**Background**

A university hospital's spine laboratory is developing robot-guided placement of pedicle screws on phantoms and donated specimens. It needs a surgical robot arm with six axes that stands beside the specimen, holds a screw on its driver, brings it to the planned line and turns it in. The laboratory's engineers will build the arm and alter it between studies. Five a year are planned, for this group and its partner clinics.

**Goals**

- Bring the wrist's centre anywhere from 300 to 850 mm from the shoulder's axis.
- Drive screws with 4 N m at 14 rpm, for any number of turns.
- Carry 0.5 kg beside the tool, and hold a pose for an hour.
- Bear 30 N at the driver's tip in any direction.
- Keep the screw's tip within 1 mm under 15 N sideways.
- Read the thrust and side forces on the screw.
- After a stop or power loss, stay put. One person must then free the arm with one hand and lift it away.
- Weigh at most 12 kg.
- Feel soft where people touch it. Parts that touch bone come off for washing.

**Constraints**

- Stand: a 300 mm top with four M6 threads on a 224 mm circle.
- Supply: the existing control box gives 24 V, with 200 W for lasting motor work, 20 A at peaks, a battery-backed logic supply and a CAN bus. Its lead ends in a 12-pin GX20 plug and may be tugged with 50 N.
- Tool flange: ISO 9409-1-40-4-M6, with 5 mm of creepage between tool and arm.
- Implants: 6.5 × 45 mm screws with a 4 mm hexagon socket and an M10 × 0.75 thread in the head.
- Dry laboratory.
- Parts for one arm: €15,000, without the control box.
- Maker: a small prototype machine shop. It can make jigs and simple forms, but has no money for moulds or dies. One technician assembles.

## Design

**Loads at the end of a long arm**

1. **Sizing case.** Stretched out, the driver's tip is 1.11 m from the shoulder: 939 mm to the wrist's centre and 173 mm on. There 30 N gives 33 N m at base and shoulder. I estimate that the arm's weight and payload add 40 N m at the shoulder and 11 N m at the elbow. Holding for an hour sets the lasting torque, 40 N m. Holding and pushing together set the peak, 73 N m.

**Folding back past itself**

2. **Links of 550 and 390 mm, side by side.** An elbow that turns 155° covers 223 to 939 mm. Straight links in one plane would cost less offset. But at 300 mm they stand 32° apart, and 90 mm wide links would then overlap for about 160 mm from the elbow. So the upper arm lies outboard, and the elbow drive carries the forearm back over the base.

**Three large joints, one drive**

3. **Strain wave reducers.** Ten arcminutes of play in a planetary gearhead would be 3.2 mm at 1.11 m. A size 20 cup set, 160 to 1, is rated 40 N m. The motor gives 0.42 × 160 × 65% = 44 N m, and the drive is limited to 90 N m at peaks.
4. **Built here.** Complete actuators would take a large part of the €15,000. I buy reducer, frameless motor, 40 × 65 mm crossed roller bearing and brake, and turn the housings. The three drives share most of their pieces, brakes included. The elbow has no printed rear cap, and a gear housing with a stop lug instead of a front flange.
5. **Angles.** One magnet on the output and one on the motor shaft face the same board, so no homing run is needed.

**Links that resist twisting**

6. **Closed boxes.** A solid 78 × 10 mm plate has a torsion constant of 78 × 10³/3 = 26,000 mm⁴. The forearm's box, 78 × 31.5 mm with 1.5 mm faces and 2 mm rims, has about 158,000 mm⁴ on less than half the section. It is a milled 6061 tray with a 5052 lid, bonded and screwed. The upper arm is made alike, 26.5 mm deep beside the yoke and 36.5 mm beyond.
7. **Yoke with two gussets.** With the arm upright, 30 N sideways tips the yoke with 30 × 1.2 = 36 N m. Four M4 screws in the edge of an 8 mm plate have a 4 mm lever, so each would see 2.25 kN. The gussets' screws have 25 mm, which brings that to 0.7 kN.

**A light wrist with cheap gear motors**

8. **Planetary gear motors.** The wrist is only 221 mm from the screw's tip, so ten arcminutes cost 0.64 mm there. I chose that for price and mass, at the expense of the 1 mm.
   - Roll: 0.028 × 300 × 60% = 5 N m, peak 10.
   - Pitch: 0.010 × 900 × 60% = 5.4 N m, rated 5, peak 7.5.
   - Screw: 0.010 × 700 × 60% = 4.2 N m, rated 4, at 14 rpm.
9. **Separate bearings for roll and pitch.** Thin crossed roller bearings, 40 × 51 × 5 mm, take the tilt, and the keyed shafts give only torque. The tool hangs on its gearhead's own shaft, which keeps the hand short.
10. **Cables.** The base's loop rolls in a tray under the turntable. Two ribbons cross the roll axis as a clock spring of 2.75 turns. No cable crosses the screw axis, so it turns endlessly.

**Forces, and the implant's grip**

11. **The hand is the force sensor.** A six-axis sensor would add cost and length. Instead, one foil bridge on the tool plate reads thrust, and three on the pitch arm read side force.
12. **An insulated coupling.** An acetal cup with PEEK screws and dowel parts tool from arm. The bit has a 3.95 mm hexagon, and an M10 sleeve draws the screw's head tight against it.

**Stopping, then getting the arm away**

13. **Brakes at base, shoulder and elbow.** Each holds 0.5 × 160 = 80 N m, above the 73 N m. The base turns about a vertical axis, so weight doesn't move it, but without a brake it could be pushed round: 30 N at full reach gives 33 N m. One guarded button on the forearm opens all three brakes from the box's logic supply.
14. **Felt covers.** Soft moulded shells need moulds. Felt, 1.5 mm thick, needs only simple forms and comes off without tools. The pedestal and the pitch motor's free end would otherwise be bare metal, so they have felt too.

**Making, at five a year**

- Plates, links and wrist brackets: milled from 6061 and 7075. Open pockets let the plates and links be cut from their two faces, all but the holes in their edges.
- Housings, hubs and most rings: turned from bar, then milled and drilled.
- Lids and socket bracket: laser-cut sheet.
- Cable tray, drive caps and button guard: sintered PA12, without tooling.
- Covers: 18 pieces of felt, most steamed over forms.

**Assembly and service**

1. Screw the socket bracket to the foot, then fit the pedestal and its felt.
2. Build each large drive on the bench, from its output to its back.
3. Hang the base drive under the deck, close the pedestal and fit the cable tray.
4. Fit turntable, yoke and gussets, the shoulder drive, the upper arm and the elbow drive.
5. Fit the forearm with its roll motor, then roll hub, cheek, pitch motor, hand and tool drive.
6. Fit adapter ring, coupling and driver. Each cover goes on once the plugs beneath it are in.

For service, the covers peel off, and each large drive has its board at its back. All three brakes also have hand levers, the base's inside the pedestal.

**Check against the brief**

- **Reach:** met, 223 to 939 mm.
- **Screw drive:** endless, with 4.2 N m at 14 rpm by calculation. That is only 5% above the 4 N m asked, on an estimated gear efficiency of 60%, so the torque is to be measured.
- **0.5 kg for an hour:** to be tested. The shoulder's estimated 40 N m uses its whole rating, and heavier gear motors at the wrist would exceed it, so the controller closes the shoulder's brake to hold such a pose.
- **30 N:** missed as a lasting load, and outward even for a moment. With the payload at the tip, roll and pitch can need (30 + 0.5 × 9.81) × 0.173 = 6.0 N m against 5, before the hand's own weight, and the stretched shoulder 73 against 40. Peak ratings cover short pushes. For longer ones the controller closes the shoulder's brake, whose spare 7 N m is to be checked against the new wrist's weight. Roll and pitch need strain wave gear motors with a higher rating, and flange, cheek, bearings and hand redrawn round them. The tilt on the tool gearhead's shaft, 30 × 0.076 = 2.3 N m, is to be tested. Pulled outward, the bit slips from its ball plunger (4 to 9 N) well before 30 N. It needs a positive catch that stays open once released, so that one hand can still free the arm. This isn't in the model yet.
- **1 mm under 15 N:** missed. Pitch play is 0.64 mm, and I estimate 0.8 mm of bending, before reducers and bearings. Strain wave gearing would end the play. The controller corrects the bending and the give of reducers and bearings from the side force it reads. What remains is to be measured.
- **Force reading:** to be tested.
- **Staying put:** met at base, shoulder and elbow, where each brake holds 80 N m against an estimated 40 or less of weight. The wrist is held only by gear friction, to be tested with the new gear motors: strain wave gearing turns back more easily, and if the hand drops, they need brakes.
- **Freeing by one hand:** to be tested. The arm sinks slowly while the button is held. If one hand can't carry it, the shoulder needs a spring, too weak to throw the folded arm upward.
- **12 kg:** estimated at 11.1 kg, perhaps 11.4 with cables and grease. That leaves 0.6 kg for the wrist's heavier gear motors. To be weighed.
- **Soft outside:** partly met. Links, pedestal, the shoulder and elbow drives and the pitch motor's free end are covered, but the foot, the deck with its cable tray, the tool and the pitch gearhead, which lies between two covers, are bare, and felt does not guard against pinching. So the controller stops the joints on unplanned contact, at a force to be worked out and measured. The pitch motor's warmth under its felt is to be measured too. The wrist's new gear motors, and what is redrawn round them, are not in the model yet; they, the bit's catch and the contact stop hold up its release.
- **Washing:** met. Four screws free the coupling, whose hollows are open.
- **Stand:** met, a 260 mm foot with 6.6 mm holes on the 224 mm circle.
- **Supply:** about 8 A × 24 V = 192 W at rated torques and 19 A at peaks, before the wrist's new gear motors. To be tested. The three brakes draw 3 × 0.3 = 0.9 A, for which the box's fuses must be checked.
- **50 N tug:** pulled outward, the bracket sees at most 44 MPa (50 × 22 N mm over 24.8 mm³), against a yield of about 190 for its sheet. A sideways tug, with the plug as a lever, is still to be worked out. Socket and plug are to be tested.
- **Flange:** partly met. It has the standard's outer pilot and threads, but no inner pilot, so tools must centre on the outside. The pin hole, at 6.01 mm, keeps to the standard's H7, which ends at 6.012. An inner pilot would lengthen the hand: does the laboratory need it?
- **Creepage:** met, 6.5 mm along the screw holes against 5.
- **Implants:** met for hexagon, 3.95 mm in the 4 mm socket, and thread, M10 × 0.75 on both.
- **€15,000:** not costed. The shared drives, foil bridges and felt serve it; the wrist's new gear motors add to the bill, which must be worked out before release.
- **Dry laboratory:** met. Felt and boards have no protection against water, and need none there.
- **Maker:** met for tooling, with no moulds or dies. Whether one technician can assemble it alone is to be tried on the first arm.

design.py (build123d, millimetres) builds the pieces and their assembly, and ends with product, the parts list, where each made piece names the folder of its shop programs. Its other words: bodies: what moves as one, the first standing still; joins: how the copies of a body hold; joints: a tree, each at 0 in the pose drawn; couples: gears, screws, belts and cables; cables: drawn only; order: each copy with the way it comes from, and how far; show: about six seconds of the product at work; stands: false if it is held, hung or bolted down; mounted: what a wall, door or bench holds; carries: the load of its use; yearly: how many are made in a year; spec: the ratings, loads, sizes and flows of such a product; drives: what moves each axis; tools: tool points with their payload; unit: two parts of one bought reducer or screw. Part 1 of 5:

FILE: design.py
import math
from functools import cache

from build123d import *


# ---------------------------------------------------------------- axes and pose
SHOULDER_Z = 255  # foot's underside to J2
UPPER_L = 550  # J2 to J3
FORE_ALONG, FORE_ACROSS = 275, 185  # J3 to the face of the roll flange, along J4 and square to it
ROLL_X = -57  # J4 beside J1
WRIST_L = 68  # roll flange to J5
HAND_L = 100  # J5 to the face of the tool plate
LEAN, FOLD, ROLL, PITCH = 13, 174, 6, -17  # J2 from upright, J4's line from the upper arm's, J4, J5

# ---------------------------------------------------------------- fastenings
CLEAR = {3: 3.4, 4: 4.5, 5: 5.5, 6: 6.6}
THREAD_PITCH = {3: 0.5, 4: 0.7, 5: 0.8, 6: 1}
SUNK = {3: 6.72, 4: 8.96}  # heads of ISO 10642
LEAD_IN = 0.5
PILOT_PLAY = 0.04  # taken off each spigot
SMALL_GRIP = 0.006  # ball bearing seats: k5 on the shaft
SLIP = 0.01  # the main bearing slides onto its hub, the cup's pilots into their bores, both ball bearings into their housings, the tool's dowel into the adapter ring (H7)
PRESS = 0.04  # on steel sleeves that are pressed into aluminium
PIN_D, PIN_L, PIN_DEEP = 4, 12, 7  # hardened dowels, ISO 8734
PIN_GRIP, PIN_PLAY, PIN_SLOT = 0.02, 0.03, 1  # a pin's own hole is reamed under size, its mate over; a second mate is a slot

# ---------------------------------------------------------------- drive unit of J1, J2 and J3; z runs from the output face to the board
RING_D, RING_OD, RING_B, RING_Z = 40, 65, 10, 7  # crossed roller bearing
RING_PITCH, RING_ROLLER = 52, 3.8
RING_END = RING_Z + RING_B
CAP_GAP = 0.4  # stays open under the cap, so that its screws always clamp the outer ring
RING_SHIM_D, RING_SHIM_T, RING_NIP = 50, 0.3, 0.05  # DIN 988; its thickness is picked so that the inner ring stands this far proud of the hub
SEAL_OD, SEAL_W, SEAL_Z = 55, 4, 2.5
INPUT_SEAL_D, INPUT_SEAL_OD, INPUT_SEAL_W, INPUT_SEAL_Z = 10, 17, 3, 52  # the front bearing passes over its track without touching
CORD, GLAND_W, GLAND_DEEP = 1, 1.5, 0.8  # the grease chamber's three O-rings, squeezed 20%
CAP_GLAND_Z, FACE_GLAND_D = 4.8, 56
HUB_D, HUB_PILOT, HUB_PILOT_L, HUB_RECESS = 45, 20, 3, 4.5
LINK_PCD, LINK_N, LINK_THREAD = 31, 8, 8.2  # M5 for the link
DOWEL_ANGLE, DOWEL_DEEP = 22.5, 6
CAP_Z, CAP_END, CAP_LIP, CAP_PCD, CAP_N, CAP_THREAD = 0.5, 3, 47, 71, 8, 8
SEAT_D, SEAT_T, SEAT_END = 47, 3, 21  # the disc between hub and cup
CUP_BOSS, CUP_BORE, CUP_BOSS_T, CUP_PCD, CUP_N, CUP_THREAD, CUP_PD = 32, 16, 4.3, 24, 8, 7.5, 50.8  # strain wave set, size 20, with eight M5 at the output
WASHER_T = 2
SPLINE_OD, SPLINE_W, SPLINE_PCD, SPLINE_N, SPLINE_HOLE = 70, 7.5, 62, 12, 3.5
SPLINE_Z = SEAT_END + 21.3
SPLINE_END = SPLINE_Z + SPLINE_W
SPLINE_PILOT = 3.5
WAVE_HUB, WAVE_BORE, WAVE_Z, WAVE_END = 21, 9, SPLINE_Z - 4, SPLINE_END + 1.5
GEAR_SPIGOT, GEAR_WAIST, GEAR_RIM_Z, CUP_ROOM, BARREL = 79, 58, 35, 53, 76
MOUNT_Z, MOUNT_T, MOUNT_SQUARE, MOUNT_CORNERS, MOUNT_PCD = 18, 6, 80, 104, 93  # square front flange, four M5
ELBOW_NOSE_END, ELBOW_NECK = 20, 65  # J3's housing has this step in place of the flange
STATOR_OD, STATOR_ID, STATOR_L, STATOR_Z, COIL_H = 50, 35, 14, 61, 4
ROTOR_BORE, AIR_GAP, SLOTS, POLES = 26, 0.6, 18, 20
WALL_Z, MOTOR_WAIST, NOSE_D, COIL_ROOM = 56, 55, 25, 48.8
BACK_Z, BACK_T, BACK_FLATS, BACK_CORNERS, BACK_PCD, KEY_WAY = 85, 10, 72, 84, 74, 6.5  # octagonal rear flange, four M5
LEAD_D, LEAD_ANGLES = 4.6, (255, 285)  # phase lead, three cores of AWG 16, and Hall lead
LEAD_Z, LEAD_HOLE, LEAD_SLOT = 79.7, 6.4, 4.8  # each is laid in through a slot with its plug on, and a slit bush is pushed in round it
LEAD_BUSH_D, LEAD_BUSH_L = 6.6, 12
FRONT_BEARING, REAR_BEARING = (12, 14.9, 21, 5), (8, 10.6, 16, 5)  # 6801 and 688: bore, inner ring, outside, width
FRONT_SHOULDER, REAR_BEARING_Z = 14, 81.5
SHIM_BORE, SHIM_T = 13.5, 0.3  # behind the rear bearing; its thickness is picked to take up the end play
END_D, END_T, END_SPIGOT, END_BOSS = 63, 3, 2.5, 22
BRAKE_OD, BRAKE_L, BRAKE_PCD, BRAKE_FLANGE, BRAKE_DISC, BRAKE_PLATE, BRAKE_HUB, BRAKE_HUB_L = 46, 25, 40, 2, 4, 2.5, 12.5, 8
BRAKE_Z, BRAKE_GAP = BACK_Z + END_T, 0.2
RELEASE_Z, RELEASE_BOSS, LEVER_M, LEVER_THREAD, LEVER_END, LEVER_KNOB = 106, 29, 4, 4, 43, 7  # the brake's hand release
POST_PCD, POST_L, POST_STUD = 56, 30, 8
BOARD_Z, BOARD_T = BRAKE_Z + POST_L, 2
BOARD_D, TAB_W, TAB_END = 66, 52, 72
BOARD_HOLE, BOARD_PILOT = 3.2, 3.05  # two opposite holes fit their screws closely and centre the joint board
SHAFT_Z, SHAFT_END, SHAFT_BORE = 35.5, 115.5, 4
SHAFT_TIP, TIP_PITCH, RELIEF_D, RELIEF_W = 7, 0.5, 6.2, 1.1  # M7 x 0.5 for the motor magnet's hub
LIGHTENING_D, LIGHTENING_PCD, LIGHTENING_N = 4.8, 19, 8  # holes through the rotor's seat
CLIP_GROOVE, CLIP_T = 8.6, 1  # DIN 471, 9 mm
WAVE_KEY, BRAKE_KEY = (3, 10, 1.8, (WAVE_Z + WAVE_END) / 2), (2, 8, 1.2, BRAKE_Z + 6)  # DIN 6885: width, length, depth in the shaft, middle
MAGNET_T, ROD_D = 2, 3
TRACK_D, TRACK_BORE, TRACK_HUB, TRACK_L, TRACK_WEB = 32, 24, 11, 7, 0.8  # the motor's ring stands this far out, so that it turns the output magnet's field by only 0.08 degrees for each 0.1 that the chip is off the axis
MAGNET_GAP = 2  # from the output magnet to the board: 63 mT at its chip
ROD_BUSH_D, ROD_BUSH_L, ROD_BUSH_Z = 4.5, 3, 105  # centres the rod's free end and keeps the grease from the board
ROD_Z = RING_END - HUB_RECESS
ROD_L = BOARD_Z - MAGNET_GAP - MAGNET_T - ROD_Z
HOOD_WALL, HOOD_END, HOOD_POST, HOOD_FLOOR = 2, 136, 9, 2
TRUNK_PLUGS = ((-5, -54.25, -90), (5, -54.25, 90))  # place and turn, on the board's outer face
MOTOR_PLUG, HALL_PLUG, BRAKE_PLUG = (-14, -48, 90), (14, -48, 90), (0, -35.5, 0)  # on its inner face
TRUNK_SIZE, MOTOR_SIZE, HALL_SIZE, BRAKE_SIZE, RIBBON_SIZE = (32.9, 7.4, 18), (11.8, 8.5, 16.5), (13.9, 4.5, 8), (5.9, 4.5, 8), (20.3, 8.9, 14)  # headers with their plugs
TRUNK_D, TRUNK_EXIT, RIBBON_PITCH, RIBBON_WAYS, RIBBON_EXIT = 6, 13, 1.27, 10, 12
RATIO = 160

# ---------------------------------------------------------------- base
PLATE_T = 8
FOOT_D, FOOT_T, FOOT_HOLE, FOOT_RECESS, FOOT_PCD = 260, 6, 126, 2, 224  # four M6
PEDESTAL_D, PEDESTAL_L, PEDESTAL_WALL, PEDESTAL_RIM, RIM_L = 180, 138, 2, 8, 12
PEDESTAL_Z = FOOT_T - FOOT_RECESS
PEDESTAL_BORE = PEDESTAL_D - 2 * PEDESTAL_RIM
WINDOW_ANGLE, WINDOW_W, WINDOW_H, WINDOW_R = 145, 102, 124, 9
RIM_ANGLES = [WINDOW_ANGLE + 45 + 54 * k for k in range(6)]
EDGE_THREAD, SHORT_THREAD = 11.5, 9.5  # depth of the tapped holes in edges and rims
DECK_STEP = 2
DECK_Z = PEDESTAL_Z + PEDESTAL_L - DECK_STEP
TABLE_Z = DECK_Z + MOUNT_Z
TABLE_TOP = TABLE_Z + PLATE_T
TABLE_R, TABLE_FLAT = 115, 82
POCKET_DEEP, POCKET_R, RIB, FOOT_POCKET = 5.5, 6.5, 6, 4.5
DECK_WAY, TABLE_WAY, WAY_L, WAY_W = (0, 68), (-106, 0), 36, 10  # slots for the trunk
STOP_D, STOP_L, STOP_OUT, PAD_BORE, PAD_D, PAD_L = 8, 16, 8, 7.7, 12, 8
BASE_STOP_R, SHOULDER_STOP_R = 50, 62
BASE_RANGE, SHOULDER_RANGE, OVERRUN = 150, 90, 5  # the stops stand this far past each end of a range
REAR_OVERRUN, TRAY_RIM_H = 1, 5.5  # laid back, the upper arm comes down over the cable tray: J2's rear stop stands closer, and the tray's outer wall is low
DECK_CLIP, TABLE_CLIP, LOOP_TURN = (64, 118), (104, 200), 268  # radius and angle of the clips at the ends of J1's cable loop, and where it turns back
REACH_HOLE = 9  # in the turntable, over the screw of the deck's clip
TRAY_IN, TRAY_OUT, TRAY_WALL, TRAY_FLOOR, TRAY_H, TRAY_PLAY = 61, 108.6, 1.5, 1.2, 9, 0.2  # the loop rolls between these two radii
TRAY_GAP, TRAY_GAP_R, TRAY_ANGLES, TRAY_LUG = (70, 62), 84, (20, 140, 260), 14  # start and sweep of the opening for slot and clip; lugs on the deck's rim, and their sweep
SOCKET_R, SOCKET_Z, SOCKET_HOLE = 72, 22, 20.2  # GX20
BRACKET_W, BRACKET_H, BRACKET_L, BRACKET_T, BRACKET_BEND, BRACKET_HOLES = 44, 38, 22, 2, 2, ((14, -15), (14, 15))

# ---------------------------------------------------------------- shoulder and links
YOKE_X, YOKE_R = 69, 85
YOKE_H = SHOULDER_Z - TABLE_TOP
YOKE_SCREWS, YOKE_PINS, YOKE_CLIP = (-66, -22, 22, 66), (-44, 44), (59.5, 22)
GUSSET_L, GUSSET_H, GUSSET_TIP, GUSSET_SCREW_X, GUSSET_SCREW_Z = 32, 58, 4, 17, 26
GUSSET_Y = YOKE_R - PLATE_T / 2 - 2
BOX_FLOOR, BOX_RIM, BOX_WEB, BOX_R, LID_T = 1.5, 2, 2, 8, 1.5
LID_EDGE, LID_THREAD = 3.5, 7.5  # M3 screws, where the webs meet the rim
UPPER_X, UPPER_T, UPPER_BOX_T = YOKE_X + MOUNT_Z, 10, 25
KEEL, KEEL_END = 10, 524  # from its second web to the elbow drive's flange the box is this much deeper, on the inner side
UPPER_ENDS, UPPER_BACK, UPPER_BELLY = (YOKE_R, 47), 1100, 480  # radii of the ends, the outer arch and the inner arch
HUB_FLOOR, HEAD_RECESS_D, HEAD_WALL, BOX_NOSE_R = 7, 44, 4.5, 28
UPPER_WEBS, BOX_END = (56, 135, 205, 275, 345, 415), 490  # the box is at full width from the second web on its back, and from the third on its front
BOX_BEAM = ((BOX_END, -22), (516, -34), (562, -34))  # beside the elbow's plugs and brake it runs on as a beam
LEAD_WAY = (503, 40, 14)  # slot for the elbow motor's leads: middle, length, width
CLIP_REACH, CLIP_FOOT, CLIP_RISE, CLIP_W = 11, 2.4, 4.2, 10  # P-clip: cable to screw, foot, height of the cable, width
ELBOW_CLIP_X, FORE_CLIP, FORE_CLIP_TURN = 486, (44, 98), 45  # the screws of the clips at the ends of J3's cable loop
ELBOW_RANGE, ROLL_RANGE, PITCH_RANGE = (-140, 15), 150, 90
FORE_X = UPPER_X - BACK_Z
FORE_R, FORE_W, FORE_T, FORE_WELL, FORE_WALL = 45, 78, 30, 82, 7  # the elbow drive's nose stands in the well; the end wall takes the flange's screws
FORE_SEAT, WELL_WALL = 18, 3  # the well's floor, which lies on the hub, and its wall toward the first bay
HEEL_ANGLE, HEEL_OPEN, HEEL_THIN, HEEL_T = 242, 0, 24, 5  # behind J3, where it bears little, the well has no wall from the first distance on, and a thinner floor from the second
ELBOW_LUG_D, ELBOW_LUG_END, ELBOW_LUG_ROOT = 89, 12, 1.6  # J3's stop is a lug on the drive's nose, which the two ends of that wall meet flat
ELBOW_LUG_ANGLE = 90 + FOLD - HEEL_ANGLE + sum(ELBOW_RANGE) / 2  # in the middle of the heel at half the range
ELBOW_LUG_SWEEP = 180 - (ELBOW_RANGE[1] - ELBOW_RANGE[0]) - 2 * OVERRUN
FLANGE_T, FLANGE_FLOOR, FLANGE_FOOT, FLANGE_R, FLANGE_SCREWS, FLANGE_PINS = 25, 4, 5, 27.5, (17, 24), (-19, 19)  # floors under the gearhead and under the forearm; the four screws' spacing
FLANGE_LIGHTENING, FLANGE_LIGHTENING_D = ((28.5, -19), (28.5, 19)), 12
FORE_END = FORE_ALONG - FLANGE_T
WRIST_BOARD, WRIST_BOARD_HOLES, WRIST_BOARD_AT = (100, 64), (92, 54), (199.5, 177.5)  # its middle on the forearm's inner face
WRIST_POST_L, WRIST_POST_STUD, WRIST_POST_THREAD = 6, 4, 5
FORE_WEBS = ((FORE_CLIP, -38), ((105, 135), -52), ((155, 170), 90))  # a point and a direction of each
WRIST_TRUNK_PLUG, BUTTON_PLUG, RIBBON_PLUGS = (-43, 0, -90), (22, 27, 0), ((-30, -25, 0), (14, -25, 0), (-8, -25, 0))
# The button that frees all three brakes lies sunk in a guard, which stands through the felt on the far side of the forearm's end, under the hand that lifts the arm
BUTTON_PLACE, GUARD_D, GUARD_BORE, GUARD_SPIGOT, GUARD_H, GUARD_PANEL, GUARD_WALL, GUARD_LUG = (231, FORE_ACROSS), 23, 19, 21.4, 14.5, 9, 2, 7
BUTTON_M, BUTTON_PITCH, BUTTON_THREAD, BUTTON_DEEP, BUTTON_TAB, BUTTON_HEAD, BUTTON_HEAD_H, BUTTON_D, BUTTON_TRAVEL, BUTTON_NUT = 12, 0.75, 12, 18, 5, 14, 1.5, 9, 1.5, 3
GROMMET_PLACE, GROMMET_HOLE, GROMMET_BORE, GROMMET_D, GROMMET_LIP = (222, 212.5), 8, 5, 12, 1.8

# ---------------------------------------------------------------- wrist
# gearhead diameter and length, motor diameter and length, encoder length, pilot, bolt circle, thread, shaft diameter and length;
# each shaft has a keyway (width, length, depth, middle)
ROLL_MOTOR = dict(d=42, gear=54, can=30, motor=44, encoder=8, pilot=26, pcd=35, m=4, shaft=12, out=33, key=(4, 16, 2.5, 24))
SMALL_MOTOR = dict(d=32, gear=45, can=22, motor=27, encoder=7, pilot=16, pcd=26, m=3, shaft=6, out=19, key=(2, 14, 1.2, 13))  # four stages
PITCH_MOTOR = dict(SMALL_MOTOR, shaft=8, out=16, key=(3, 12, 1.8, 9))  # ordered with a key one size over DIN 6885's, for its 7.5 N m
# The ribbons of J5 and J6 cross J4 as a clock spring, between the roll hub's drum and the wall of a chamber in the flange
COIL_Z, COIL_TURNS, DRUM_D = -14.2, 2.75, 20  # it tightens to 3.2 turns and opens to 2.3
GRIP_W, GRIP_T, GRIP_L, GRIP_WALL, GRIP_SQUEEZE, NOTCH_W, NOTCH_R = 16, 6, 4, 1.65, 0.2, 13.6, 2.2  # at each end of it a slit bush holds the ribbons, in a seat behind an open notch
FLANGE_GRIP, RIBBON_WAY, RIBBON_HOLE, DRUM_SLOT = (22.6, -90), (20.5, 0), (20, 8), (16, 5)  # radius and angle of each bush; slots in the roll plate and beside the drum, threaded before the plugs are pressed on
ROLL_HUB_Z, ROLL_HUB_D, ROLL_HUB_T, ROLL_HUB_PILOT, ROLL_HUB_PCD, ROLL_GRUB_Z, ROLL_WAIST = 13, 58, 5, 20, 44, 5, 22
ROLL_SHOULDER_END, ROLL_CLAMP_PCD, ROLL_RING_PCD, ROLL_RING_ANGLES, ROLL_RING_T, ROLL_EAR = 2, 33, 58, (0, 66, 138, 222, 294), 3, 6.6
ROLL_KEY_WAY, ROLL_KEY_ANGLE = 6, -6  # notches in the hub's rim, through which the bearing ring's screws go in
WRIST_W, WRIST_T = 56, 5
ROLL_PLATE_Z, ROLL_PLATE_X = ROLL_HUB_Z + ROLL_HUB_T, (-43, 45)
ROLL_ROOT, ROLL_ROOT_X, ROLL_HEAD_ROOM = 8, 4, 8  # under the felt the roll plate is thicker, as far as this x, and counterbored
ROLL_STOP_D, ROLL_STOP_L, ROLL_STOP_OUT, DOG_L, DOG_DEEP = 5, 16, 10, 24, 5  # the cheek's long dowel meets two pins in the flange
CHEEK_X, CHEEK_T, CHEEK_R = -35, 6, 24.5
CHEEK_H = WRIST_L - ROLL_PLATE_Z - ROLL_ROOT
CHEEK_ROOT, CHEEK_ROOT_X, CHEEK_STEM, CHEEK_FOOT, CHEEK_FOOT_H, CHEEK_CORNER = 14, -19, 26, 46, 6, 3.3
CHEEK_SCREWS, CHEEK_PIN = (-17, 17), 8.5
PITCH_STOP_R, PITCH_STOP_L, PITCH_STOP_DEEP, CHEEK_SHOULDER_R = 30, 20, 7, 32.5  # the pitch arm's pin meets the cheek's shoulders
# J5's gearhead reaches through the cheek into a barrel, and the hand turns on a bearing round that; z runs outward from the cheek's inner face
PITCH_FACE = 17
BARREL_D, BARREL_END, BARREL_PCD, BARREL_THREAD = 48, 14.5, 41, 7
THIN_RING_D, THIN_RING_OD, THIN_RING_B, THIN_RING_Z, THIN_RING_PITCH, THIN_ROLLER = 40, 51, 5, 16.5, 45, 2  # crossed roller bearing
THIN_SHOULDERS, THIN_NIP, CLAMP_T = (43.5, 47.5), 0.15, 2.5  # each ring stands this far proud of its seat, twice its width's tolerance
PITCH_HUB_Z, PITCH_HUB_END, PITCH_HUB_NOSE, PITCH_HUB_BOSS, PITCH_HUB_T, PITCH_HUB_PCD, PITCH_GRUB_Z = 19.5, 33, 15, 18, 2, 60, 30
PITCH_HUB_WINDOW, PITCH_HUB_WINDOWS, PITCH_HUB_WINDOW_PCD = 10, 8, 33
SWING_X, SWING_T, SWING_CORNER, SWING_SCREWS, SWING_PINS = -50, 10, 9, ((-17, -4), (0, 4), (17, -4)), (-9, 9)
SWING_ROOT, SWING_ROOT_X, SWING_WINDOW = 18, 40, (47, 86, 47)  # clear of the cheek the pitch arm is thicker, on its inner side; its window's ends and width
TOOL_PLATE_T, TOOL_PLATE_FLOOR, TOOL_PLATE_R, TOOL_PLATE_END = 6, 3, 23, -62  # J6's gearhead is sunk to this floor
SWING_H = HAND_L - TOOL_PLATE_T
SWING_BAR = SWING_H - SWING_WINDOW[1]
# The hand is its own force sensor: a foil bridge on the tool plate reads the thrust, and three on the pitch arm's legs the two forces across the screw.
# The screw's torque bends the legs opposite ways, so the two bridges on their inner faces are wired in parallel to one plug, and it drops out
GAUGE, GAUGE_LEAD = (24, 4, 0.3), 1.2
GAUGE_BOARD, GAUGE_BOARD_SCREWS = (38, 36), ((-15.5, -12), (-15.5, 12))
GAUGE_PLUGS, FORCE_PLUG = ((15, 0, 90), (15, -11, 90), (15, 11, 90)), (-9, 0, 90)
GAUGE_SIZE, FORCE_SIZE = (6, 2.9, 6.3), (7.9, 4.5, 8)  # headers with their plugs

# ---------------------------------------------------------------- tool; z runs from the tool plate to the screw's tip
TOOL_D, ADAPTER_Z, SKIRT_L, SEAM_W, BODY_L, NOSE_L = 58, 4, 16, 1, 22, 10
ADAPTER_D, ADAPTER_L, TOOL_PCD, TOOL_PIN = 50, 12, 40, 6  # the adapter ring has the outer pilot, threads and pin hole of ISO 9409-1-40-4-M6
TOOL_PILOT, TOOL_RECESS, CUP_PLAY, SHAFT_ROOM = 54, 1.5, 0.1, (16, 1)  # the matt ring is an insulating cup over it, with a spigot in the body
TOOL_PIN_L, TOOL_SCREW_L, BODY_HOLLOW, BODY_BOSS = 20, 25, 13, 24  # four screws in the body's hollow free the head, which comes apart for washing
TOOL_HUB_D, SHAFT_NOTCH, NOTCH_L = 14, 2.5, 4.2  # a keyed steel hub in the ring; its set screw sits in a notch in the shaft
GRUB_WAY, GRUB_ANGLE = 5.2, 20
FLANGE_Z, SEAM_Z = ADAPTER_Z + ADAPTER_L, ADAPTER_Z + SKIRT_L
BODY_Z = SEAM_Z + SEAM_W
NOSE_Z = BODY_Z + BODY_L
BIT_Z = NOSE_Z + NOSE_L
# The bit stands in two round pilots, 20 apart with 0.02 and 0.03 of play, which leaves the screw's tip 0.1 a side; the square between them only drives
SLEEVE_D, SLEEVE_Z, SLEEVE_END = 14, 29.5, 46  # its steel socket is pressed into the body, down to a shoulder
BIT_D, TAIL_D, BIT_PLAY, TAIL_PLAY = 7, 5, 0.02, 0.03
SQUARE, SOCKET_SQUARE, SQUARE_PILOT, SQUARE_Z, SQUARE_END = 5.5, 5.6, 5.7, 30, 38
SHANK_Z, BIT_END, BIT_RAMP, BIT_GROOVE, GROOVE_W, COVE = 23, 3.2, 30, 4, 3, 1  # the tail's cone lifts the ball; the ball's groove; round necks at the shoulders
GROOVE_Z, DETENT_ANGLE, PLUNGER_M, PLUNGER_L, PLUNGER_BALL, PLUNGER_WAY = 26.3, -90, 4, 9, 2.5, (4.5, 17)  # the plunger's thread and its way are one hole in the body
BIT_HEAD, BIT_HEAD_L, BIT_HEX, BIT_HEX_L, HEX_ROOT, HEX_BLANK = 9.1, 6, 3.95, 4.5, 0.5, 6  # for the screw's 4 mm hexagon socket
# The nose is the hand wheel of a sleeve that turns on the bit, screws into the tulip's thread and draws the tulip's floor tight against the bit's head
NOSE_GAP, NOSE_FLOOR, NOSE_BOSS, NOSE_LIP = 0.3, 1.5, 22, 1
LOCK_M, LOCK_PITCH, LOCK_COLLAR, LOCK_RELIEF, LOCK_RELIEF_W = 10, 0.75, 11, 8.9, 1.5
TULIP_GAP, TULIP_D, TULIP_L, TULIP_BELLY, TULIP_BORE, TULIP_DEEP, TULIP_THREAD, TULIP_HEX, ROD_SLOT = 1.5, 12.5, 21, 14, 9.2, 14, 9.5, 4, 5.5
BONE_D, BONE_CORE, BONE_L, BONE_PITCH, CANNULA = 6.5, 4.4, 45, 2.75, 1.6

# ---------------------------------------------------------------- felt covers
# A panel is shaped over a form. A row is its place along the panel, one seam edge, the folds (across, high) and the other seam edge.
# A crease is a line from point to point, its width and its height. Hems are cut square and the far sides follow the links
FELT = 1.5
SKIRT = dict(fold=5, step=7, rows=[
    (-100, -61, (-59, 8), (-34, 8), (-12, 9), (12, 9), (34, 8), (59, 8), 61),
    (-80, -87, (-85, 8), (-50, 8), (-20, 9), (20, 9), (50, 8), (85, 8), 87),
    (-45, -110, (-108, 8), (-70, 8), (-28, 10), (28, 10), (70, 8), (108, 8), 110),
    (0, -119, (-117, 8), (-76, 8), (-30, 13), (30, 13), (76, 8), (117, 8), 119),
    (20, -119, (-116, 9), (-82, 20), (-52, 13), (52, 13), (82, 20), (116, 9), 119),
    (46, -118, (-114, 12), (-80, 66), (-56, 12), (56, 12), (80, 66), (114, 12), 118),
    (58, -118, (-113, 12), (-79, 68), (-58, 12), (58, 12), (79, 68), (113, 12), 118)], creases=[])
BAG_FRONT = dict(fold=16, step=5, start=12, rows=[
    (-93, -78, (-70, 42), (-35, 54), (18, 58), (44, 46), 46),
    (-68, -78, (-70, 42), (-35, 60), (16, 62), (43, 46), 45),
    (-30, -82, (-76, 44), (-40, 67), (14, 66), (43, 46), 45),
    (20, -81, (-70, 40), (-36, 63), (14, 64), (43, 47), 45),
    (45, -68, (-58, 36), (-28, 56), (16, 60), (45, 49), 49),
    (67.5, -52, (-48, 42), (-24, 46), (18, 47), (44, 44), 45)],
    creases=[((-80, 14, 58), (-76, -24, 60), 6, 4), ((-76, -24, 60), (-68, -60, 48), 6, 5), ((-50, 7, 65), (-60, -20, 64), 9, 2), ((30, 44, 44), (52, 28, 55), 8, 3)])
BAG_BACK = dict(side=-1, fold=16, start=12, rows=[
    (-79, -78, (-70, 42), (-35, 58), (16, 60), (43, 46), 45),
    (-30, -82, (-76, 44), (-40, 64), (14, 64), (43, 46), 45),
    (20, -81, (-70, 40), (-36, 63), (14, 64), (43, 47), 45)], creases=[])
UPPER_OUTSIDE = dict(side=-1, fold=4, start=3, rows=[
    (-90, -22, (-20, 12), (-8, 12), (8, 12), (20, 12), 22),
    (-78, -50, (-48, 12), (-16, 12), (16, 12), (48, 12), 50),
    (-64, -67, (-65, 12), (-20, 12), (20, 12), (65, 12), 67),
    (-50, -78, (-76, 12), (-22, 19), (22, 19), (76, 12), 78),
    (-27, -87, (-85, 12), (-24, 30.5), (24, 30.5), (85, 12), 87),
    (0, -91, (-89, 12), (-29, 30.5), (35, 30.5), (89, 12), 91),
    (45, -84, (-82, 13), (-24, 30.5), (60, 30.5), (96, 13), 98),
    (105, -68, (-64, 13), (-16, 30.5), (92, 30.5), (103, 22), 106),
    (135, -63, (-58, 16), (-13, 30.5), (102, 30.5), (107, 28), 109),
    (165, -60, (-54, 20), (-9, 30.5), (103, 30.5), (108, 28), 110),
    (250, -50, (-42, 28), (4, 30.5), (103, 30.5), (108, 28), 110),
    (300, -47, (-38, 32), (6, 31), (100, 30.5), (105, 28), 107),
    (335, -46, (-36, 27), (6, 31), (96, 31), (102, 27), 104),
    (390, -50, (-38, 39), (25, 40), (88, 36), (99, 22), 102),
    (440, -52, (-42, 50), (32, 51), (80, 42), (94, 22), 97),
    (497, -54, (-46, 60), (40, 60), (58, 50), (68, 26), 72)],
    creases=[((107, -66, 10), (120, -25, 26), 16, 2), ((335, -38, 22), (345, 20, 31), 18, 2)])
UPPER_INSIDE = dict(fold=8, past=20, rows=[
    (102, -68, (-62, 8), (20, 14), (99, 29), 106),
    (135, -63, (-57, 8), (25, 14), (99, 23), 109),
    (165, -60, (-54, 8), (30, 14), (107, 21), 110),
    (250, -50, (-44, 7), (35, 14), (109, 20), 110),
    (300, -47, (-41, 7), (35, 14), (105, 20), 107),
    (335, -46, (-40, 7), (35, 14), (101, 20), 104),
    (390, -50, (-44, 8), (25, 15), (99, 19), 102),
    (440, -52, (-45, 12), (20, 19), (80, 19), 97),
    (497, -54, (-46, 16), (15, 24), (62, 22), 72)],
    creases=[((130, 70, 20), (152, -51, 9), 12, 4), ((215, 70, 17), (230, -30, 8), 14, 3)])
ELBOW_WRAP = dict(fold=22, step=5, rows=[
    (38, -50, (-49, 56), (-16, 85), (26, 85), (59, 50), 60),
    (65, -49, (-48, 54), (-16, 83), (26, 83), (59, 50), 60),
    (86, -46.5, (-46.5, 56), (-20, 82), (26, 82), (60, 50), 60),
    (105, -46.5, (-46.5, 56), (-20, 80), (26, 80), (60, 50), 60)],
    creases=[((80, -25, 76), (82, -44, 56), 6, 3), ((50, -24, 78), (62, -40, 64), 8, 2)])
FORE_HOOD = dict(side=-1, fold=18, step=5, start=5, rows=[
    (-11, -54, (-52, 92), (-8, 137), (48, 106), (112, 54), 158),
    (2, -56, (-54, 92), (-8, 133), (50, 108), (116, 56), 160),
    (22, -56, (-55, 90), (-15, 121), (45, 108), (116, 56), 160),
    (34, -56, (-55, 86), (-18, 116), (36, 106), (96, 54), 146)],
    creases=[((0, 140, 18), (14, 128, 20), 7, 4), ((0, 104, 64), (20, 88, 62), 9, 2)])
FORE_LEFT = dict(fold=12, step=5, past=10, rows=[
    (58, -54, (-50, 8), (94, 8), (120, 12), (157, 13), 160),
    (80, -35, (-31, 8), (104, 8), (133, 43), (163, 32), 178),
    (105, -10, (-4, 9), (114, 20), (150, 54), (176, 36), 194),
    (141, 25, (32, 11), (152, 55), (183, 74), (202, 63), 212),
    (160, 44, (52, 12), (164, 64), (185, 75), (205, 62), 218),
    (215, 98, (104, 12), (158, 70), (185, 81), (211, 69), 229),
    (250, 123, (127, 12), (158, 80), (185, 84), (213, 77), 230),
    (277, 141, (144, 12), (158, 80), (185, 85), (214, 76), 231)],
    creases=[((149, 212, 21), (265, 218, 62), 10, 4), ((212, 225, 20), (277, 224, 36), 8, 5), ((210, 208, 70), (277, 203, 80), 6, 3), ((118, 174, 55), (132, 206, 8), 11, 4)])
FORE_RIGHT = dict(side=-1, fold=6, step=7, rows=[
    (58, -54, (-50, 24), (40, 36), (110, 36), (160, 27), 160),
    (80, -35, (-29, 23), (57, 36), (133, 34), (177, 27), 178),
    (105, -10, (-2, 22), (80, 35), (160, 31), (190, 26), 194),
    (160, 44, (52, 22), (120, 34), (196, 30), (215, 26), 218),
    (215, 98, (104, 24), (150, 34), (214, 31), (226, 27), 229),
    (277, 141, (143, 26), (175, 34), (218, 35), (228, 31), 231)], creases=[])
HAND_FRONT = dict(fold=6, step=5, rows=[
    (14, -68, (-67, 31), (-30, 33), (-6, 30), (8, 13), 9),
    (33, -68, (-67, 31), (-31, 32), (-5, 31), (11, 14), 12),
    (68, -69, (-69, 28), (-44, 28), (-5, 31), (14, 15), 15),
    (97, -70, (-70, 28), (-44, 28), (-6, 31), (17, 17), 19)],
    creases=[((14, -9, 31), (92, -11, 31), 4, 3), ((50, -58, 30), (34, -44, 32), 6, 2), ((88, -30, 29), (70, -22, 30), 7, 2)])
HAND_BACK = dict(HAND_FRONT, side=-1, creases=[])
HAND_CAP = dict(fold=4, step=4, start=2, rows=[
    (-32, -23, (-22, 14), (-8, 14), (8, 14), (22, 14), 23),
    (-23, -29.5, (-29, 15), (-9, 17), (9, 17), (29, 15), 29.5),
    (-11, -30, (-29.5, 15.5), (-10, 20), (10, 20), (29.5, 15.5), 30),
    (14, -32, (-31, 19), (-10, 20.5), (10, 20.5), (31, 19), 32)], creases=[])
UPPER_SEAM_X, FORE_SEAM_X, HAND_CAP_X, HAND_SKEW, ELBOW_HEM = 85, -2, -49, 3, 30
BAND_X, BAND_W, BAND_LEG, BAND_RISE = 64, 19, 62, 12
PEDESTAL_HEMS = (3, 135)  # between the foot and the cable tray's lugs
MOTOR_WRAP_HOLE = 16  # for the ribbon of J5
END_WRAP_R, END_WRAP_X, END_WRAP_HEM = 22, 141, -ELBOW_HEM  # round the elbow's board
END_WRAP_FRONT, END_WRAP_BACK = ((118, END_WRAP_HEM), (90, 66)), ((88, END_WRAP_HEM), (117, 50))  # its two free edges
END_WRAP_TOP = (46, 54)  # at the front fold and at the back fold
ROLL_WRAP_R, ROLL_WRAP_Y, ROLL_WRAP_X, ROLL_WRAP_END, ROLL_WRAP_SIDE = 4, 37, -46, 2, 60
ROLL_WRAP_FLAP = ((12, 55), (-12, 60), (-37, 68), (ROLL_WRAP_X + 0.7, 66))  # hem of the front and back flaps


def frame(origin, x, z):
    return Location(Plane(origin=origin, x_dir=x, z_dir=z))


FLIP = Rot(180, 0, 0)
UPPER_AT = Pos(0, 0, SHOULDER_Z) * Rot(LEAN, 0, 0)
FORE_AT = UPPER_AT * Pos(0, 0, UPPER_L) * Rot(FOLD, 0, 0)
FLANGE_AT = FORE_AT * Pos(ROLL_X, FORE_ACROSS, FORE_ALONG)
ROLL_AT = FLANGE_AT * Rot(0, 0, ROLL)
PITCH_AT = ROLL_AT * Pos(0, 0, WRIST_L) * Rot(PITCH, 0, 0)
TOOL_AT = PITCH_AT * Pos(0, 0, HAND_L) * Rot(0, 0, GRUB_ANGLE)


# ---------------------------------------------------------------- helpers
def polar(r, angle):
    return (r * math.cos(math.radians(angle)), r * math.sin(math.radians(angle)))


def circle_of(pcd, count, start=0):
    return [polar(pcd / 2, start + 360 * k / count) for k in range(count)]


def grid_of(along, across):
    return [(i * along / 2, k * across / 2) for i in (-1, 1) for k in (-1, 1)]


def stops(radius, reach, across, middle=0, overruns=(OVERRUN, OVERRUN)):
    """Two pins that a third on the same circle meets just past each end of a range; across is the sum of two diameters that meet."""
    return [polar(radius, middle + way * (reach + past + math.degrees(2 * math.asin(across / 4 / radius)))) for way, past in zip((1, -1), overruns)]


def bevelled(corners):
    """A chain of turned corners (diameter, z, chamfer) as points (diameter, z)."""
    points = []
    for k, (d, z, *size) in enumerate(corners):
        for other in ((corners[k - 1], corners[(k + 1) % len(corners)]) if size else ()):
            run = math.hypot((other[0] - d) / 2, other[1] - z)
            points.append((d + (other[0] - d) * size[0] / run, z + (other[1] - z) * size[0] / run))
        if not size:
            points.append((d, z))
    return points


def half_section(corners):
    with BuildSketch(Plane.XZ) as section:
        with BuildLine():
            Polyline(*[(d / 2, z) for d, z in bevelled(corners)], close=True)
        make_face()
    return section.sketch


def ring_section(bore, outside, low, high, edge=0):
    size = (edge,) if edge else ()
    return half_section([(bore, low), (outside, low, *size), (outside, high, *size), (bore, high)])


def mouths(points, z, down=True):
    """Places for holes that go in from the face at z."""
    return [Pos(x, y, z) * (Location() if down else FLIP) for x, y in points]


def radial(radius, angles, z):
    """Places for holes that go in toward the axis."""
    return [Rot(0, 0, angle) * Pos(radius, 0, z) * Rot(0, 90, 0) for angle in angles]


@cache
def bit(d, depth, sink=0):
    """A hole from z = 0 downward, with a countersink if it has one."""
    mouth = [(sink, 0), (d, (d - sink) / 2)] if sink else [(d, 0)]
    return Solid.revolve(Face(Wire.make_polygon([(w / 2, 0, z) for w, z in [(0, 0), *mouth, (d, -depth), (0, -depth)]])), 360, Axis.Z)


def tap_depths(m, thread):
    """Depth of the tap's tip and of the drill's full diameter, for a blind thread."""
    return thread, thread + 2 * THREAD_PITCH[m]


@cache
def blind(d, depth, core=None, drilled=None):
    """A blind hole from z = 0 downward: d wide to depth, then the drilled core and its point."""
    core, drilled = core or round(d - 0.2, 1), drilled or depth + 0.6
    steps = [(0, 0), (d, 0), (d, -depth), (core, -depth), (core, -drilled), (0, -drilled - 0.18 * core)]
    return Solid.revolve(Face(Wire.make_polygon([(w / 2, 0, z) for w, z in steps])), 360, Axis.Z)


def tapped(m, thread):
    return blind(m, thread, m - THREAD_PITCH[m], tap_depths(m, thread)[1])


def bore_section(d, thickness):
    """A bore through a plate, with a lead-in at both ends."""
    return half_section([(0, 0), (d + 2 * LEAD_IN, 0), (d, LEAD_IN), (d, thickness - LEAD_IN), (d + 2 * LEAD_IN, thickness), (0, thickness)])


def pockets(fields, rib=RIB):
    """Pockets inside the given fields, with ribs between them and round corners."""
    with BuildSketch() as sketch:
        for field in fields:
            with BuildSketch(mode=Mode.PRIVATE) as one:
                add(field)
                offset(amount=-rib / 2, kind=Kind.INTERSECTION)
                fillet(one.vertices(), POCKET_R)
            add(one.sketch)
    return sketch.sketch


def shrunk(outline, inset):
    with BuildSketch() as sketch:
        add(outline)
        offset(amount=-inset, kind=Kind.INTERSECTION)
    return sketch.sketch


def corners_of(sketch):
    """The vertices where two edges meet at an angle."""
    ends = [(edge @ t, edge % t) for edge in sketch.edges() for t in (0, 1)]
    meeting = [(vertex, [way for point, way in ends if (point - Vector(vertex)).length < 0.001]) for vertex in sketch.vertices()]
    return [vertex for vertex, (a, b) in meeting if abs(a.dot(b)) < 0.99]


def bays(room, webs, bosses=()):
    """The room inside a box's rim, parted by webs (a point and a direction each), on which bosses for screws may stand."""
    with BuildSketch() as sketch:
        add(room)
        for point, angle in webs:
            with Locations(point):
                Rectangle(300, BOX_WEB, rotation=angle, mode=Mode.SUBTRACT)
        for point in bosses:
            with Locations(point):
                Circle(LID_EDGE, mode=Mode.SUBTRACT)
        fillet(corners_of(sketch), BOX_R)
    return sketch.sketch


def web_ends(outline, webs):
    """Places for screws where the webs meet the rim; where they meet askew, each lies toward the sharper corner."""
    room, rim = shrunk(outline, BOX_R).face(), shrunk(outline, LID_EDGE).wire()
    lines = [Edge.make_line(Vector(point) - polar(150, angle), Vector(point) + polar(150, angle)) for point, angle in webs]
    places = [rim.closest_points(v)[0] for line in lines for v in (room & line).vertices().sort_by(Axis.Y)]
    return [(round(p.X, 1), round(p.Y, 1)) for p in places]


def field_of(corners):
    with BuildSketch() as field:
        with BuildLine():
            Polyline(*corners, close=True)
        make_face()
    return field.sketch


def sector(inner, outer, start, sweep):
    with BuildSketch() as field:
        with BuildLine():
            near, far = (CenterArc((0, 0), r, start, sweep) for r in (inner, outer))
            Line(near @ 0, far @ 0)
            Line(near @ 1, far @ 1)
        make_face()
    return field.sketch


def arch_centre(length, first, second):
    """The point at the two given distances from (0, 0) and (length, 0), on the +y side."""
    x = (first ** 2 - second ** 2 + length ** 2) / (2 * length)
    return Vector(x, math.sqrt(first ** 2 - x ** 2))


def toward(centre, point, distance):
    return Vector(centre) + (Vector(point) - Vector(centre)).normalized() * distance


def eased(rows, x):
    """The row at x, on curves that pass through the given rows and never overshoot them."""
    rates = [[(v - u) / (b[0] - a[0]) for u, v in zip(a, b)] for a, b in zip(rows, rows[1:])]
    slopes = [rates[0], *([2 * p * q / (p + q) if p * q > 0 else 0 for p, q in zip(a, b)] for a, b in zip(rates, rates[1:])), rates[-1]]
    k = max(0, min(len(rows) - 2, sum(row[0] <= x for row in rows) - 1))
    h = rows[k + 1][0] - rows[k][0]
    t = (x - rows[k][0]) / h
    return [(1 + 2 * t) * (1 - t) ** 2 * a + t * (1 - t) ** 2 * h * p + t * t * (3 - 2 * t) * b + t * t * (t - 1) * h * q for a, b, p, q in zip(rows[k], rows[k + 1], slopes[k], slopes[k + 1])]


def felt_net(rows, fold, creases, start=0, side=1, step=10, below=5, past=3):
    """Points on a panel's form, row by row. They run on below the seam and past the hems; start closes the first end with that radius."""
    flat = [(r[0], r[1], 0, *(v for corner in r[2:-1] for v in corner), r[-1], 0) for r in rows]
    first, last = rows[0][0], rows[-1][0] + past
    places = [(first + start * (1 - math.cos(a)), start * (1 - math.sin(a))) for a in (0, 0.4, 0.8, 1.2)] if start else []
    longest = max(step, (last - first) / 32)
    x, stride = (first + start, 0.5 * start) if start else (first - past, longest)
    while x < last - 0.6 * stride:
        places.append((x, 0))
        x, stride = x + stride, min(1.25 * stride, longest)
    spans = [max(1, round(max(math.dist(r[k:k + 2], r[k + 2:k + 4]) for r in flat) / (1.2 * step))) for k in range(1, len(flat[0]) - 2, 2)]
    net = []
    for x, inset in [*places, (last, 0)]:
        row = eased(flat, x)[1:]
        middle, half, high = (row[0] + row[-2]) / 2, (row[-2] - row[0]) / 2, max(row[1::2])
        corners = [Vector(x, middle + (y - middle) * (1 - inset / half), z * (1 - inset / high)) for y, z in zip(row[::2], row[1::2])]
        points = [corners[0] - Vector(0, 0, below), corners[0] - Vector(0, 0, below / 2), corners[0]]
        for a, b, c, count in zip(corners, corners[1:], [*corners[2:], None], spans):
            enter = toward(b, a, min(fold, 0.4 * (a - b).length)) if c is not None else b
            points += [points[-1] + (enter - points[-1]) * (k / count) for k in range(1, count + 1)]
            if c is not None:
                leave = toward(b, c, min(fold, 0.4 * (c - b).length))
                points += [enter * (1 - t) ** 2 + b * (2 * t * (1 - t)) + leave * t * t for t in (0.25, 0.5, 0.75, 1)]
        points += [corners[-1] - Vector(0, 0, below / 2), corners[-1] - Vector(0, 0, below)]
        creased = []
        for k, p in enumerate(points):
            along, lift = (points[min(k + 1, len(points) - 1)] - points[max(k - 1, 0)]).normalized(), 0
            for a, b, width, height in creases:
                a, line = Vector(a), Vector(b) - Vector(a)
                near = a + line * max(0, min(1, (p - a).dot(line) / line.dot(line)))
                lift += height * math.exp(-((p - near).length / width) ** 2)
            creased.append(p + Vector(0, -along.Z, along.Y) * (lift * max(0, min(1, p.Z / 6))))
        crown = max(range(len(creased)), key=lambda k: creased[k].Z)
        net.append([Vector(x, min(q.Y for q in creased[k:crown + 1]) if k < crown else max(q.Y for q in creased[crown:k + 1]), p.Z) for k, p in enumerate(creased)])
    return net

def felt_body(panel, wall=0):
    """A panel's form, or with wall the form and the felt on it, as one lofted solid."""
    net, side, wires = felt_net(**panel), panel.get("side", 1), []
    count = len(net[0])
    knots = [0] * 3 + list(range(count - 2)) + [count - 3] * 3
    for i, row in enumerate(net):
        points = []
        for k, p in enumerate(row):
            normal = (net[min(i + 1, len(net) - 1)][k] - net[max(i - 1, 0)][k]).cross(row[min(k + 1, count - 1)] - row[max(k - 1, 0)]).normalized()
            if i == 0 and panel.get("start"):
                normal = Vector(-1, 0, 0)
            elif i in (0, len(net) - 1):
                normal = Vector(0, normal.Y, normal.Z) / (1 - normal.X ** 2)
            q = p + normal * wall
            points.append(Vector(q.X, q.Y, side * (p.Z if k in (0, count - 1) else q.Z)))
        wires.append(Wire([Edge.make_bspline(points, knots, 3), Edge.make_line(points[-1], points[0])]))
    return Solid.make_loft(wires)


def felt_panel(panel):
    first, last, side = panel["rows"][0][0] - (10 if panel.get("start") else 0), panel["rows"][-1][0], panel.get("side", 1)
    with BuildPart() as felt:
        add(felt_body(panel, FELT))
        with Locations(((first + last) / 2, 0, side * 100)):
            Box(last - first, 600, 200, mode=Mode.INTERSECT)  # trimmed at seam and hems
        add(felt_body(panel), mode=Mode.SUBTRACT)
    return felt.part


# ---------------------------------------------------------------- drive unit: made pieces
C = LEAD_IN
LINK_HOLES = circle_of(LINK_PCD, LINK_N)
HUB_DOWEL = polar(LINK_PCD / 2, DOWEL_ANGLE)
CUP_HOLES = circle_of(CUP_PCD, CUP_N, DOWEL_ANGLE)
CAP_HOLES = circle_of(CAP_PCD, CAP_N, 22.5)
SPLINE_HOLES = circle_of(SPLINE_PCD, SPLINE_N)
MOUNT_HOLES = circle_of(MOUNT_PCD, 4, 45)
BACK_HOLES = circle_of(BACK_PCD, 4, 45)
POST_HOLES = circle_of(POST_PCD, 4, 45)
BRAKE_HOLES = circle_of(BRAKE_PCD, 3, 90)
LIGHTENING_HOLES = circle_of(LIGHTENING_PCD, LIGHTENING_N)
POST_THREAD = POST_STUD - END_T + 0.8
HUB_SHOULDER, HUB_END, HOUSING_FACE = RING_Z - RING_SHIM_T, RING_END - RING_NIP, CAP_END + CAP_GAP

HUB_OUTSIDE = [(HUB_PILOT - PILOT_PLAY, -HUB_PILOT_L, C), (HUB_PILOT - PILOT_PLAY, 0), (HUB_D, 0, 0.8), (HUB_D, HUB_SHOULDER), (RING_D - SLIP, HUB_SHOULDER), (RING_D - SLIP, HUB_END, C)]
HUB_INSIDE = [(0, ROD_Z), (CUP_BORE, ROD_Z), (CUP_BORE, HUB_END, 0.3)]


def make_output_hub():
    with BuildPart() as hub:
        revolve(half_section([(0, -HUB_PILOT_L), *HUB_OUTSIDE, *HUB_INSIDE[::-1]]), Axis.Z)
        with Locations(*mouths(LINK_HOLES, 0, down=False)):
            add(tapped(5, LINK_THREAD), mode=Mode.SUBTRACT)
        with Locations(*mouths([HUB_DOWEL], 0, down=False)):
            add(blind(PIN_D - PIN_GRIP, DOWEL_DEEP), mode=Mode.SUBTRACT)
        with Locations(*mouths(CUP_HOLES, HUB_END)):
            add(tapped(5, CUP_THREAD), mode=Mode.SUBTRACT)
    return hub.part


CAP_D, CAP_SPIGOT, CAP_GLAND_D = GEAR_SPIGOT - 0.2, RING_OD - PILOT_PLAY, RING_OD - 2 * GLAND_DEEP
CAP_OUTSIDE = [(CAP_D, CAP_Z), (CAP_D, CAP_END, 0.3), (CAP_SPIGOT, CAP_END), (CAP_SPIGOT, RING_Z, 0.3)]
CAP_INSIDE = [(CAP_LIP, CAP_Z, 0.3), (CAP_LIP, SEAL_Z), (SEAL_OD, SEAL_Z), (SEAL_OD, RING_Z, C)]


def make_bearing_cap():
    with BuildPart() as cap:
        revolve(half_section([*CAP_OUTSIDE, *CAP_INSIDE[::-1]]), Axis.Z)
        revolve(ring_section(CAP_GLAND_D, RING_OD, CAP_GLAND_Z, CAP_GLAND_Z + GLAND_W), Axis.Z, mode=Mode.SUBTRACT)
        with Locations(*mouths(CAP_HOLES, CAP_Z, down=False)):
            add(bit(CLEAR[3], CAP_END - CAP_Z, SUNK[3]), mode=Mode.SUBTRACT)
    return cap.part


SEAT_OUTSIDE = [(CUP_BORE - SLIP, ROD_Z + 0.3, 0.3), (CUP_BORE - SLIP, RING_END), (SEAT_D, RING_END, 0.3), (SEAT_D, RING_END + SEAT_T, 0.3), (CUP_BOSS, RING_END + SEAT_T),
                (CUP_BOSS, SEAT_END), (CUP_BORE - SLIP, SEAT_END), (CUP_BORE - SLIP, SEAT_END + CUP_BOSS_T + WASHER_T - 0.5, C)]


def make_cup_seat():
    """Clamps the bearing's inner ring, centres the flexspline and holds the encoder rod."""
    with BuildPart() as seat:
        revolve(half_section([(ROD_D + 0.03, SEAT_OUTSIDE[0][1]), *SEAT_OUTSIDE, (ROD_D + 0.03, SEAT_OUTSIDE[-1][1])]), Axis.Z)
        with Locations(*CUP_HOLES):
            Hole(CLEAR[5] / 2)
    return seat.part


WASHER_BORE = CUP_BORE + 0.2


def make_cup_washer():
    with BuildPart() as washer:
        with BuildSketch():
            Circle(CUP_BOSS / 2)
            Circle(WASHER_BORE / 2, mode=Mode.SUBTRACT)
            with Locations(*CUP_HOLES):
                Circle(CLEAR[5] / 2, mode=Mode.SUBTRACT)
        extrude(amount=WASHER_T)
    return washer.part


GEAR_END = SPLINE_Z + SPLINE_PILOT
GEAR_OUTSIDE = [(GEAR_SPIGOT - PILOT_PLAY, HOUSING_FACE, C), (GEAR_SPIGOT - PILOT_PLAY, MOUNT_Z), (MOUNT_CORNERS, MOUNT_Z), (MOUNT_CORNERS, MOUNT_Z + MOUNT_T),
                (GEAR_WAIST, MOUNT_Z + MOUNT_T), (GEAR_WAIST, GEAR_RIM_Z), (BARREL, GEAR_RIM_Z), (BARREL, GEAR_END, C)]
ELBOW_NOSE_D = GEAR_SPIGOT - PILOT_PLAY
ELBOW_OUTSIDE = [(ELBOW_LUG_D, HOUSING_FACE), (ELBOW_LUG_D, ELBOW_LUG_END), (ELBOW_NOSE_D, ELBOW_LUG_END), (ELBOW_NOSE_D, ELBOW_NOSE_END),
                 (ELBOW_NECK, ELBOW_NOSE_END), (ELBOW_NECK, MOUNT_Z + MOUNT_T), *GEAR_OUTSIDE[4:]]
GEAR_INSIDE = [(RING_OD, HOUSING_FACE, C), (RING_OD, RING_END), (58, RING_END), (58, SEAT_END), (CUP_ROOM, SEAT_END), (CUP_ROOM, SPLINE_Z), (SPLINE_OD, SPLINE_Z), (SPLINE_OD, GEAR_END, C)]


def face_gland(low):
    """An O-ring's groove at one face of the circular spline, inside its screws."""
    return ring_section(FACE_GLAND_D - GLAND_W, FACE_GLAND_D + GLAND_W, low, low + GLAND_DEEP)


def turned_gear_housing(outside):
    with BuildPart() as housing:
        revolve(half_section([*outside, *GEAR_INSIDE[::-1]]), Axis.Z)
        revolve(face_gland(SPLINE_Z - GLAND_DEEP), Axis.Z, mode=Mode.SUBTRACT)
        with Locations(*mouths(CAP_HOLES, HOUSING_FACE, down=False)):
            add(tapped(3, CAP_THREAD), mode=Mode.SUBTRACT)
        with Locations(*mouths(SPLINE_HOLES, SPLINE_Z)):
            add(bit(3, SPLINE_Z - GEAR_RIM_Z), mode=Mode.SUBTRACT)
    return housing.part


def make_gear_housing():
    with BuildPart() as housing:
        add(turned_gear_housing(GEAR_OUTSIDE))
        Box(MOUNT_SQUARE, MOUNT_SQUARE, 2 * BACK_Z, mode=Mode.INTERSECT)
        with Locations(*MOUNT_HOLES):
            Hole(CLEAR[5] / 2)
    return housing.part


def elbow_nose(root=ELBOW_LUG_ROOT):
    """The round nose with its stop lug, whose flanks are radial."""
    with BuildSketch() as nose:
        Polygon((0, 0), *(polar(ELBOW_LUG_D, ELBOW_LUG_ANGLE + side * ELBOW_LUG_SWEEP / 2) for side in (-1, 1)), align=None)
        Circle(ELBOW_LUG_D / 2, mode=Mode.INTERSECT)
        Circle(ELBOW_NOSE_D / 2)
        fillet(nose.vertices().sort_by_distance(polar(ELBOW_NOSE_D / 2, ELBOW_LUG_ANGLE))[:2], root)
    return nose.sketch


def make_elbow_gear_housing():
    """J3 hangs by its rear flange, and its round nose reaches into the forearm."""
    with BuildPart() as housing:
        add(turned_gear_housing(ELBOW_OUTSIDE))
        extrude(elbow_nose(), GEAR_END, dir=(0, 0, 1), mode=Mode.INTERSECT)
        chamfer(housing.faces().sort_by(Axis.Z)[0].outer_wire().edges(), LEAD_IN)
    return housing.part


MOTOR_FACE = SPLINE_END - SPLINE_PILOT
MOTOR_OUTSIDE = [(BARREL, MOTOR_FACE, C), (BARREL, WALL_Z), (MOTOR_WAIST, WALL_Z), (MOTOR_WAIST, BACK_Z - BACK_T), (BACK_CORNERS, BACK_Z - BACK_T), (BACK_CORNERS, BACK_Z, C)]
MOTOR_INSIDE = [(SPLINE_OD, MOTOR_FACE, C), (SPLINE_OD, SPLINE_END), (CUP_ROOM, SPLINE_END), (CUP_ROOM, INPUT_SEAL_Z), (INPUT_SEAL_OD, INPUT_SEAL_Z, 0.3),
                (INPUT_SEAL_OD, INPUT_SEAL_Z + INPUT_SEAL_W), (16, INPUT_SEAL_Z + INPUT_SEAL_W), (16, WALL_Z),
                (FRONT_BEARING[2] + SLIP, WALL_Z), (FRONT_BEARING[2] + SLIP, STATOR_Z, 0.3), (STATOR_OD + 0.05, STATOR_Z), (STATOR_OD + 0.05, BACK_Z, C)]


def lead_slots():
    with BuildSketch() as slots:
        with Locations(*[Rot(0, 0, a) * Pos((STATOR_OD + BACK_FLATS) / 4, 0) for a in LEAD_ANGLES]):
            SlotOverall((BACK_FLATS - STATOR_OD) / 2 + 2 * LEAD_SLOT, LEAD_SLOT)
    return slots.sketch


def make_motor_housing():
    with BuildPart() as housing:
        revolve(half_section([*MOTOR_OUTSIDE, *MOTOR_INSIDE[::-1]]), Axis.Z)
        revolve(ring_section(NOSE_D, COIL_ROOM, WALL_Z, STATOR_Z), Axis.Z, mode=Mode.SUBTRACT)  # room for the end windings
        revolve(face_gland(SPLINE_END), Axis.Z, mode=Mode.SUBTRACT)
        with BuildSketch(Plane.XY.offset(BACK_Z)):
            Circle(BACK_CORNERS)
            Rectangle(BACK_FLATS, BACK_FLATS, mode=Mode.SUBTRACT)
        extrude(amount=-BACK_T, mode=Mode.SUBTRACT)
        with Locations(*SPLINE_HOLES):
            Hole(CLEAR[3] / 2)
        with Locations(*mouths(SPLINE_HOLES, BACK_Z)):
            add(bit(KEY_WAY, BACK_T), mode=Mode.SUBTRACT)  # screws and key pass here
        with Locations(*mouths(BACK_HOLES, BACK_Z)):
            add(bit(5, BACK_T), mode=Mode.SUBTRACT)
        with Locations(*mouths(POST_HOLES, BACK_Z)):
            add(tapped(3, POST_THREAD), mode=Mode.SUBTRACT)
        with Locations(*radial(BACK_CORNERS / 2, LEAD_ANGLES, LEAD_Z)):
            add(bit(LEAD_HOLE, 20), mode=Mode.SUBTRACT)
        extrude(Pos(0, 0, LEAD_Z) * lead_slots(), BACK_Z - LEAD_Z, mode=Mode.SUBTRACT)
    return housing.part


ROTOR_END = STATOR_Z + STATOR_L + 2
REAR_BEARING_END = REAR_BEARING_Z + REAR_BEARING[3]
SHAFT_OUTSIDE = [(WAVE_BORE - 0.02, SHAFT_Z, 0.4), (WAVE_BORE - 0.02, WAVE_Z - CLIP_T - 0.1), (CLIP_GROOVE, WAVE_Z - CLIP_T - 0.1), (CLIP_GROOVE, WAVE_Z), (WAVE_BORE - 0.02, WAVE_Z), (WAVE_BORE - 0.02, WAVE_END),
                 (INPUT_SEAL_D, WAVE_END, 0.25), (INPUT_SEAL_D, WALL_Z - C), (FRONT_BEARING[0] + SMALL_GRIP, WALL_Z - C, C), (FRONT_BEARING[0] + SMALL_GRIP, STATOR_Z),
                 (FRONT_SHOULDER, STATOR_Z), (FRONT_SHOULDER, STATOR_Z + 1), (ROTOR_BORE - 0.03, STATOR_Z + 1, C), (ROTOR_BORE - 0.03, ROTOR_END),
                 (ROTOR_BORE + 2, ROTOR_END), (ROTOR_BORE + 2, ROTOR_END + 1.5), (10.4, ROTOR_END + 1.5), (10.4, REAR_BEARING_Z), (REAR_BEARING[0] + SMALL_GRIP, REAR_BEARING_Z), (REAR_BEARING[0] + SMALL_GRIP, REAR_BEARING_END),
                 (REAR_BEARING[0] - 0.02, REAR_BEARING_END + 1), (REAR_BEARING[0] - 0.02, SHAFT_END - TRACK_L), (SHAFT_TIP, SHAFT_END - TRACK_L), (SHAFT_TIP, SHAFT_END, 0.4)]
RELIEF = (SHAFT_END - TRACK_L, SHAFT_END - TRACK_L + RELIEF_W)


def key_seat(key, shaft):
    """The floor of a keyway on the +y side of a shaft; its x runs along the shaft."""
    return Plane(origin=(0, shaft / 2 - key[2], key[3]), x_dir=(0, 0, 1), z_dir=(0, 1, 0))
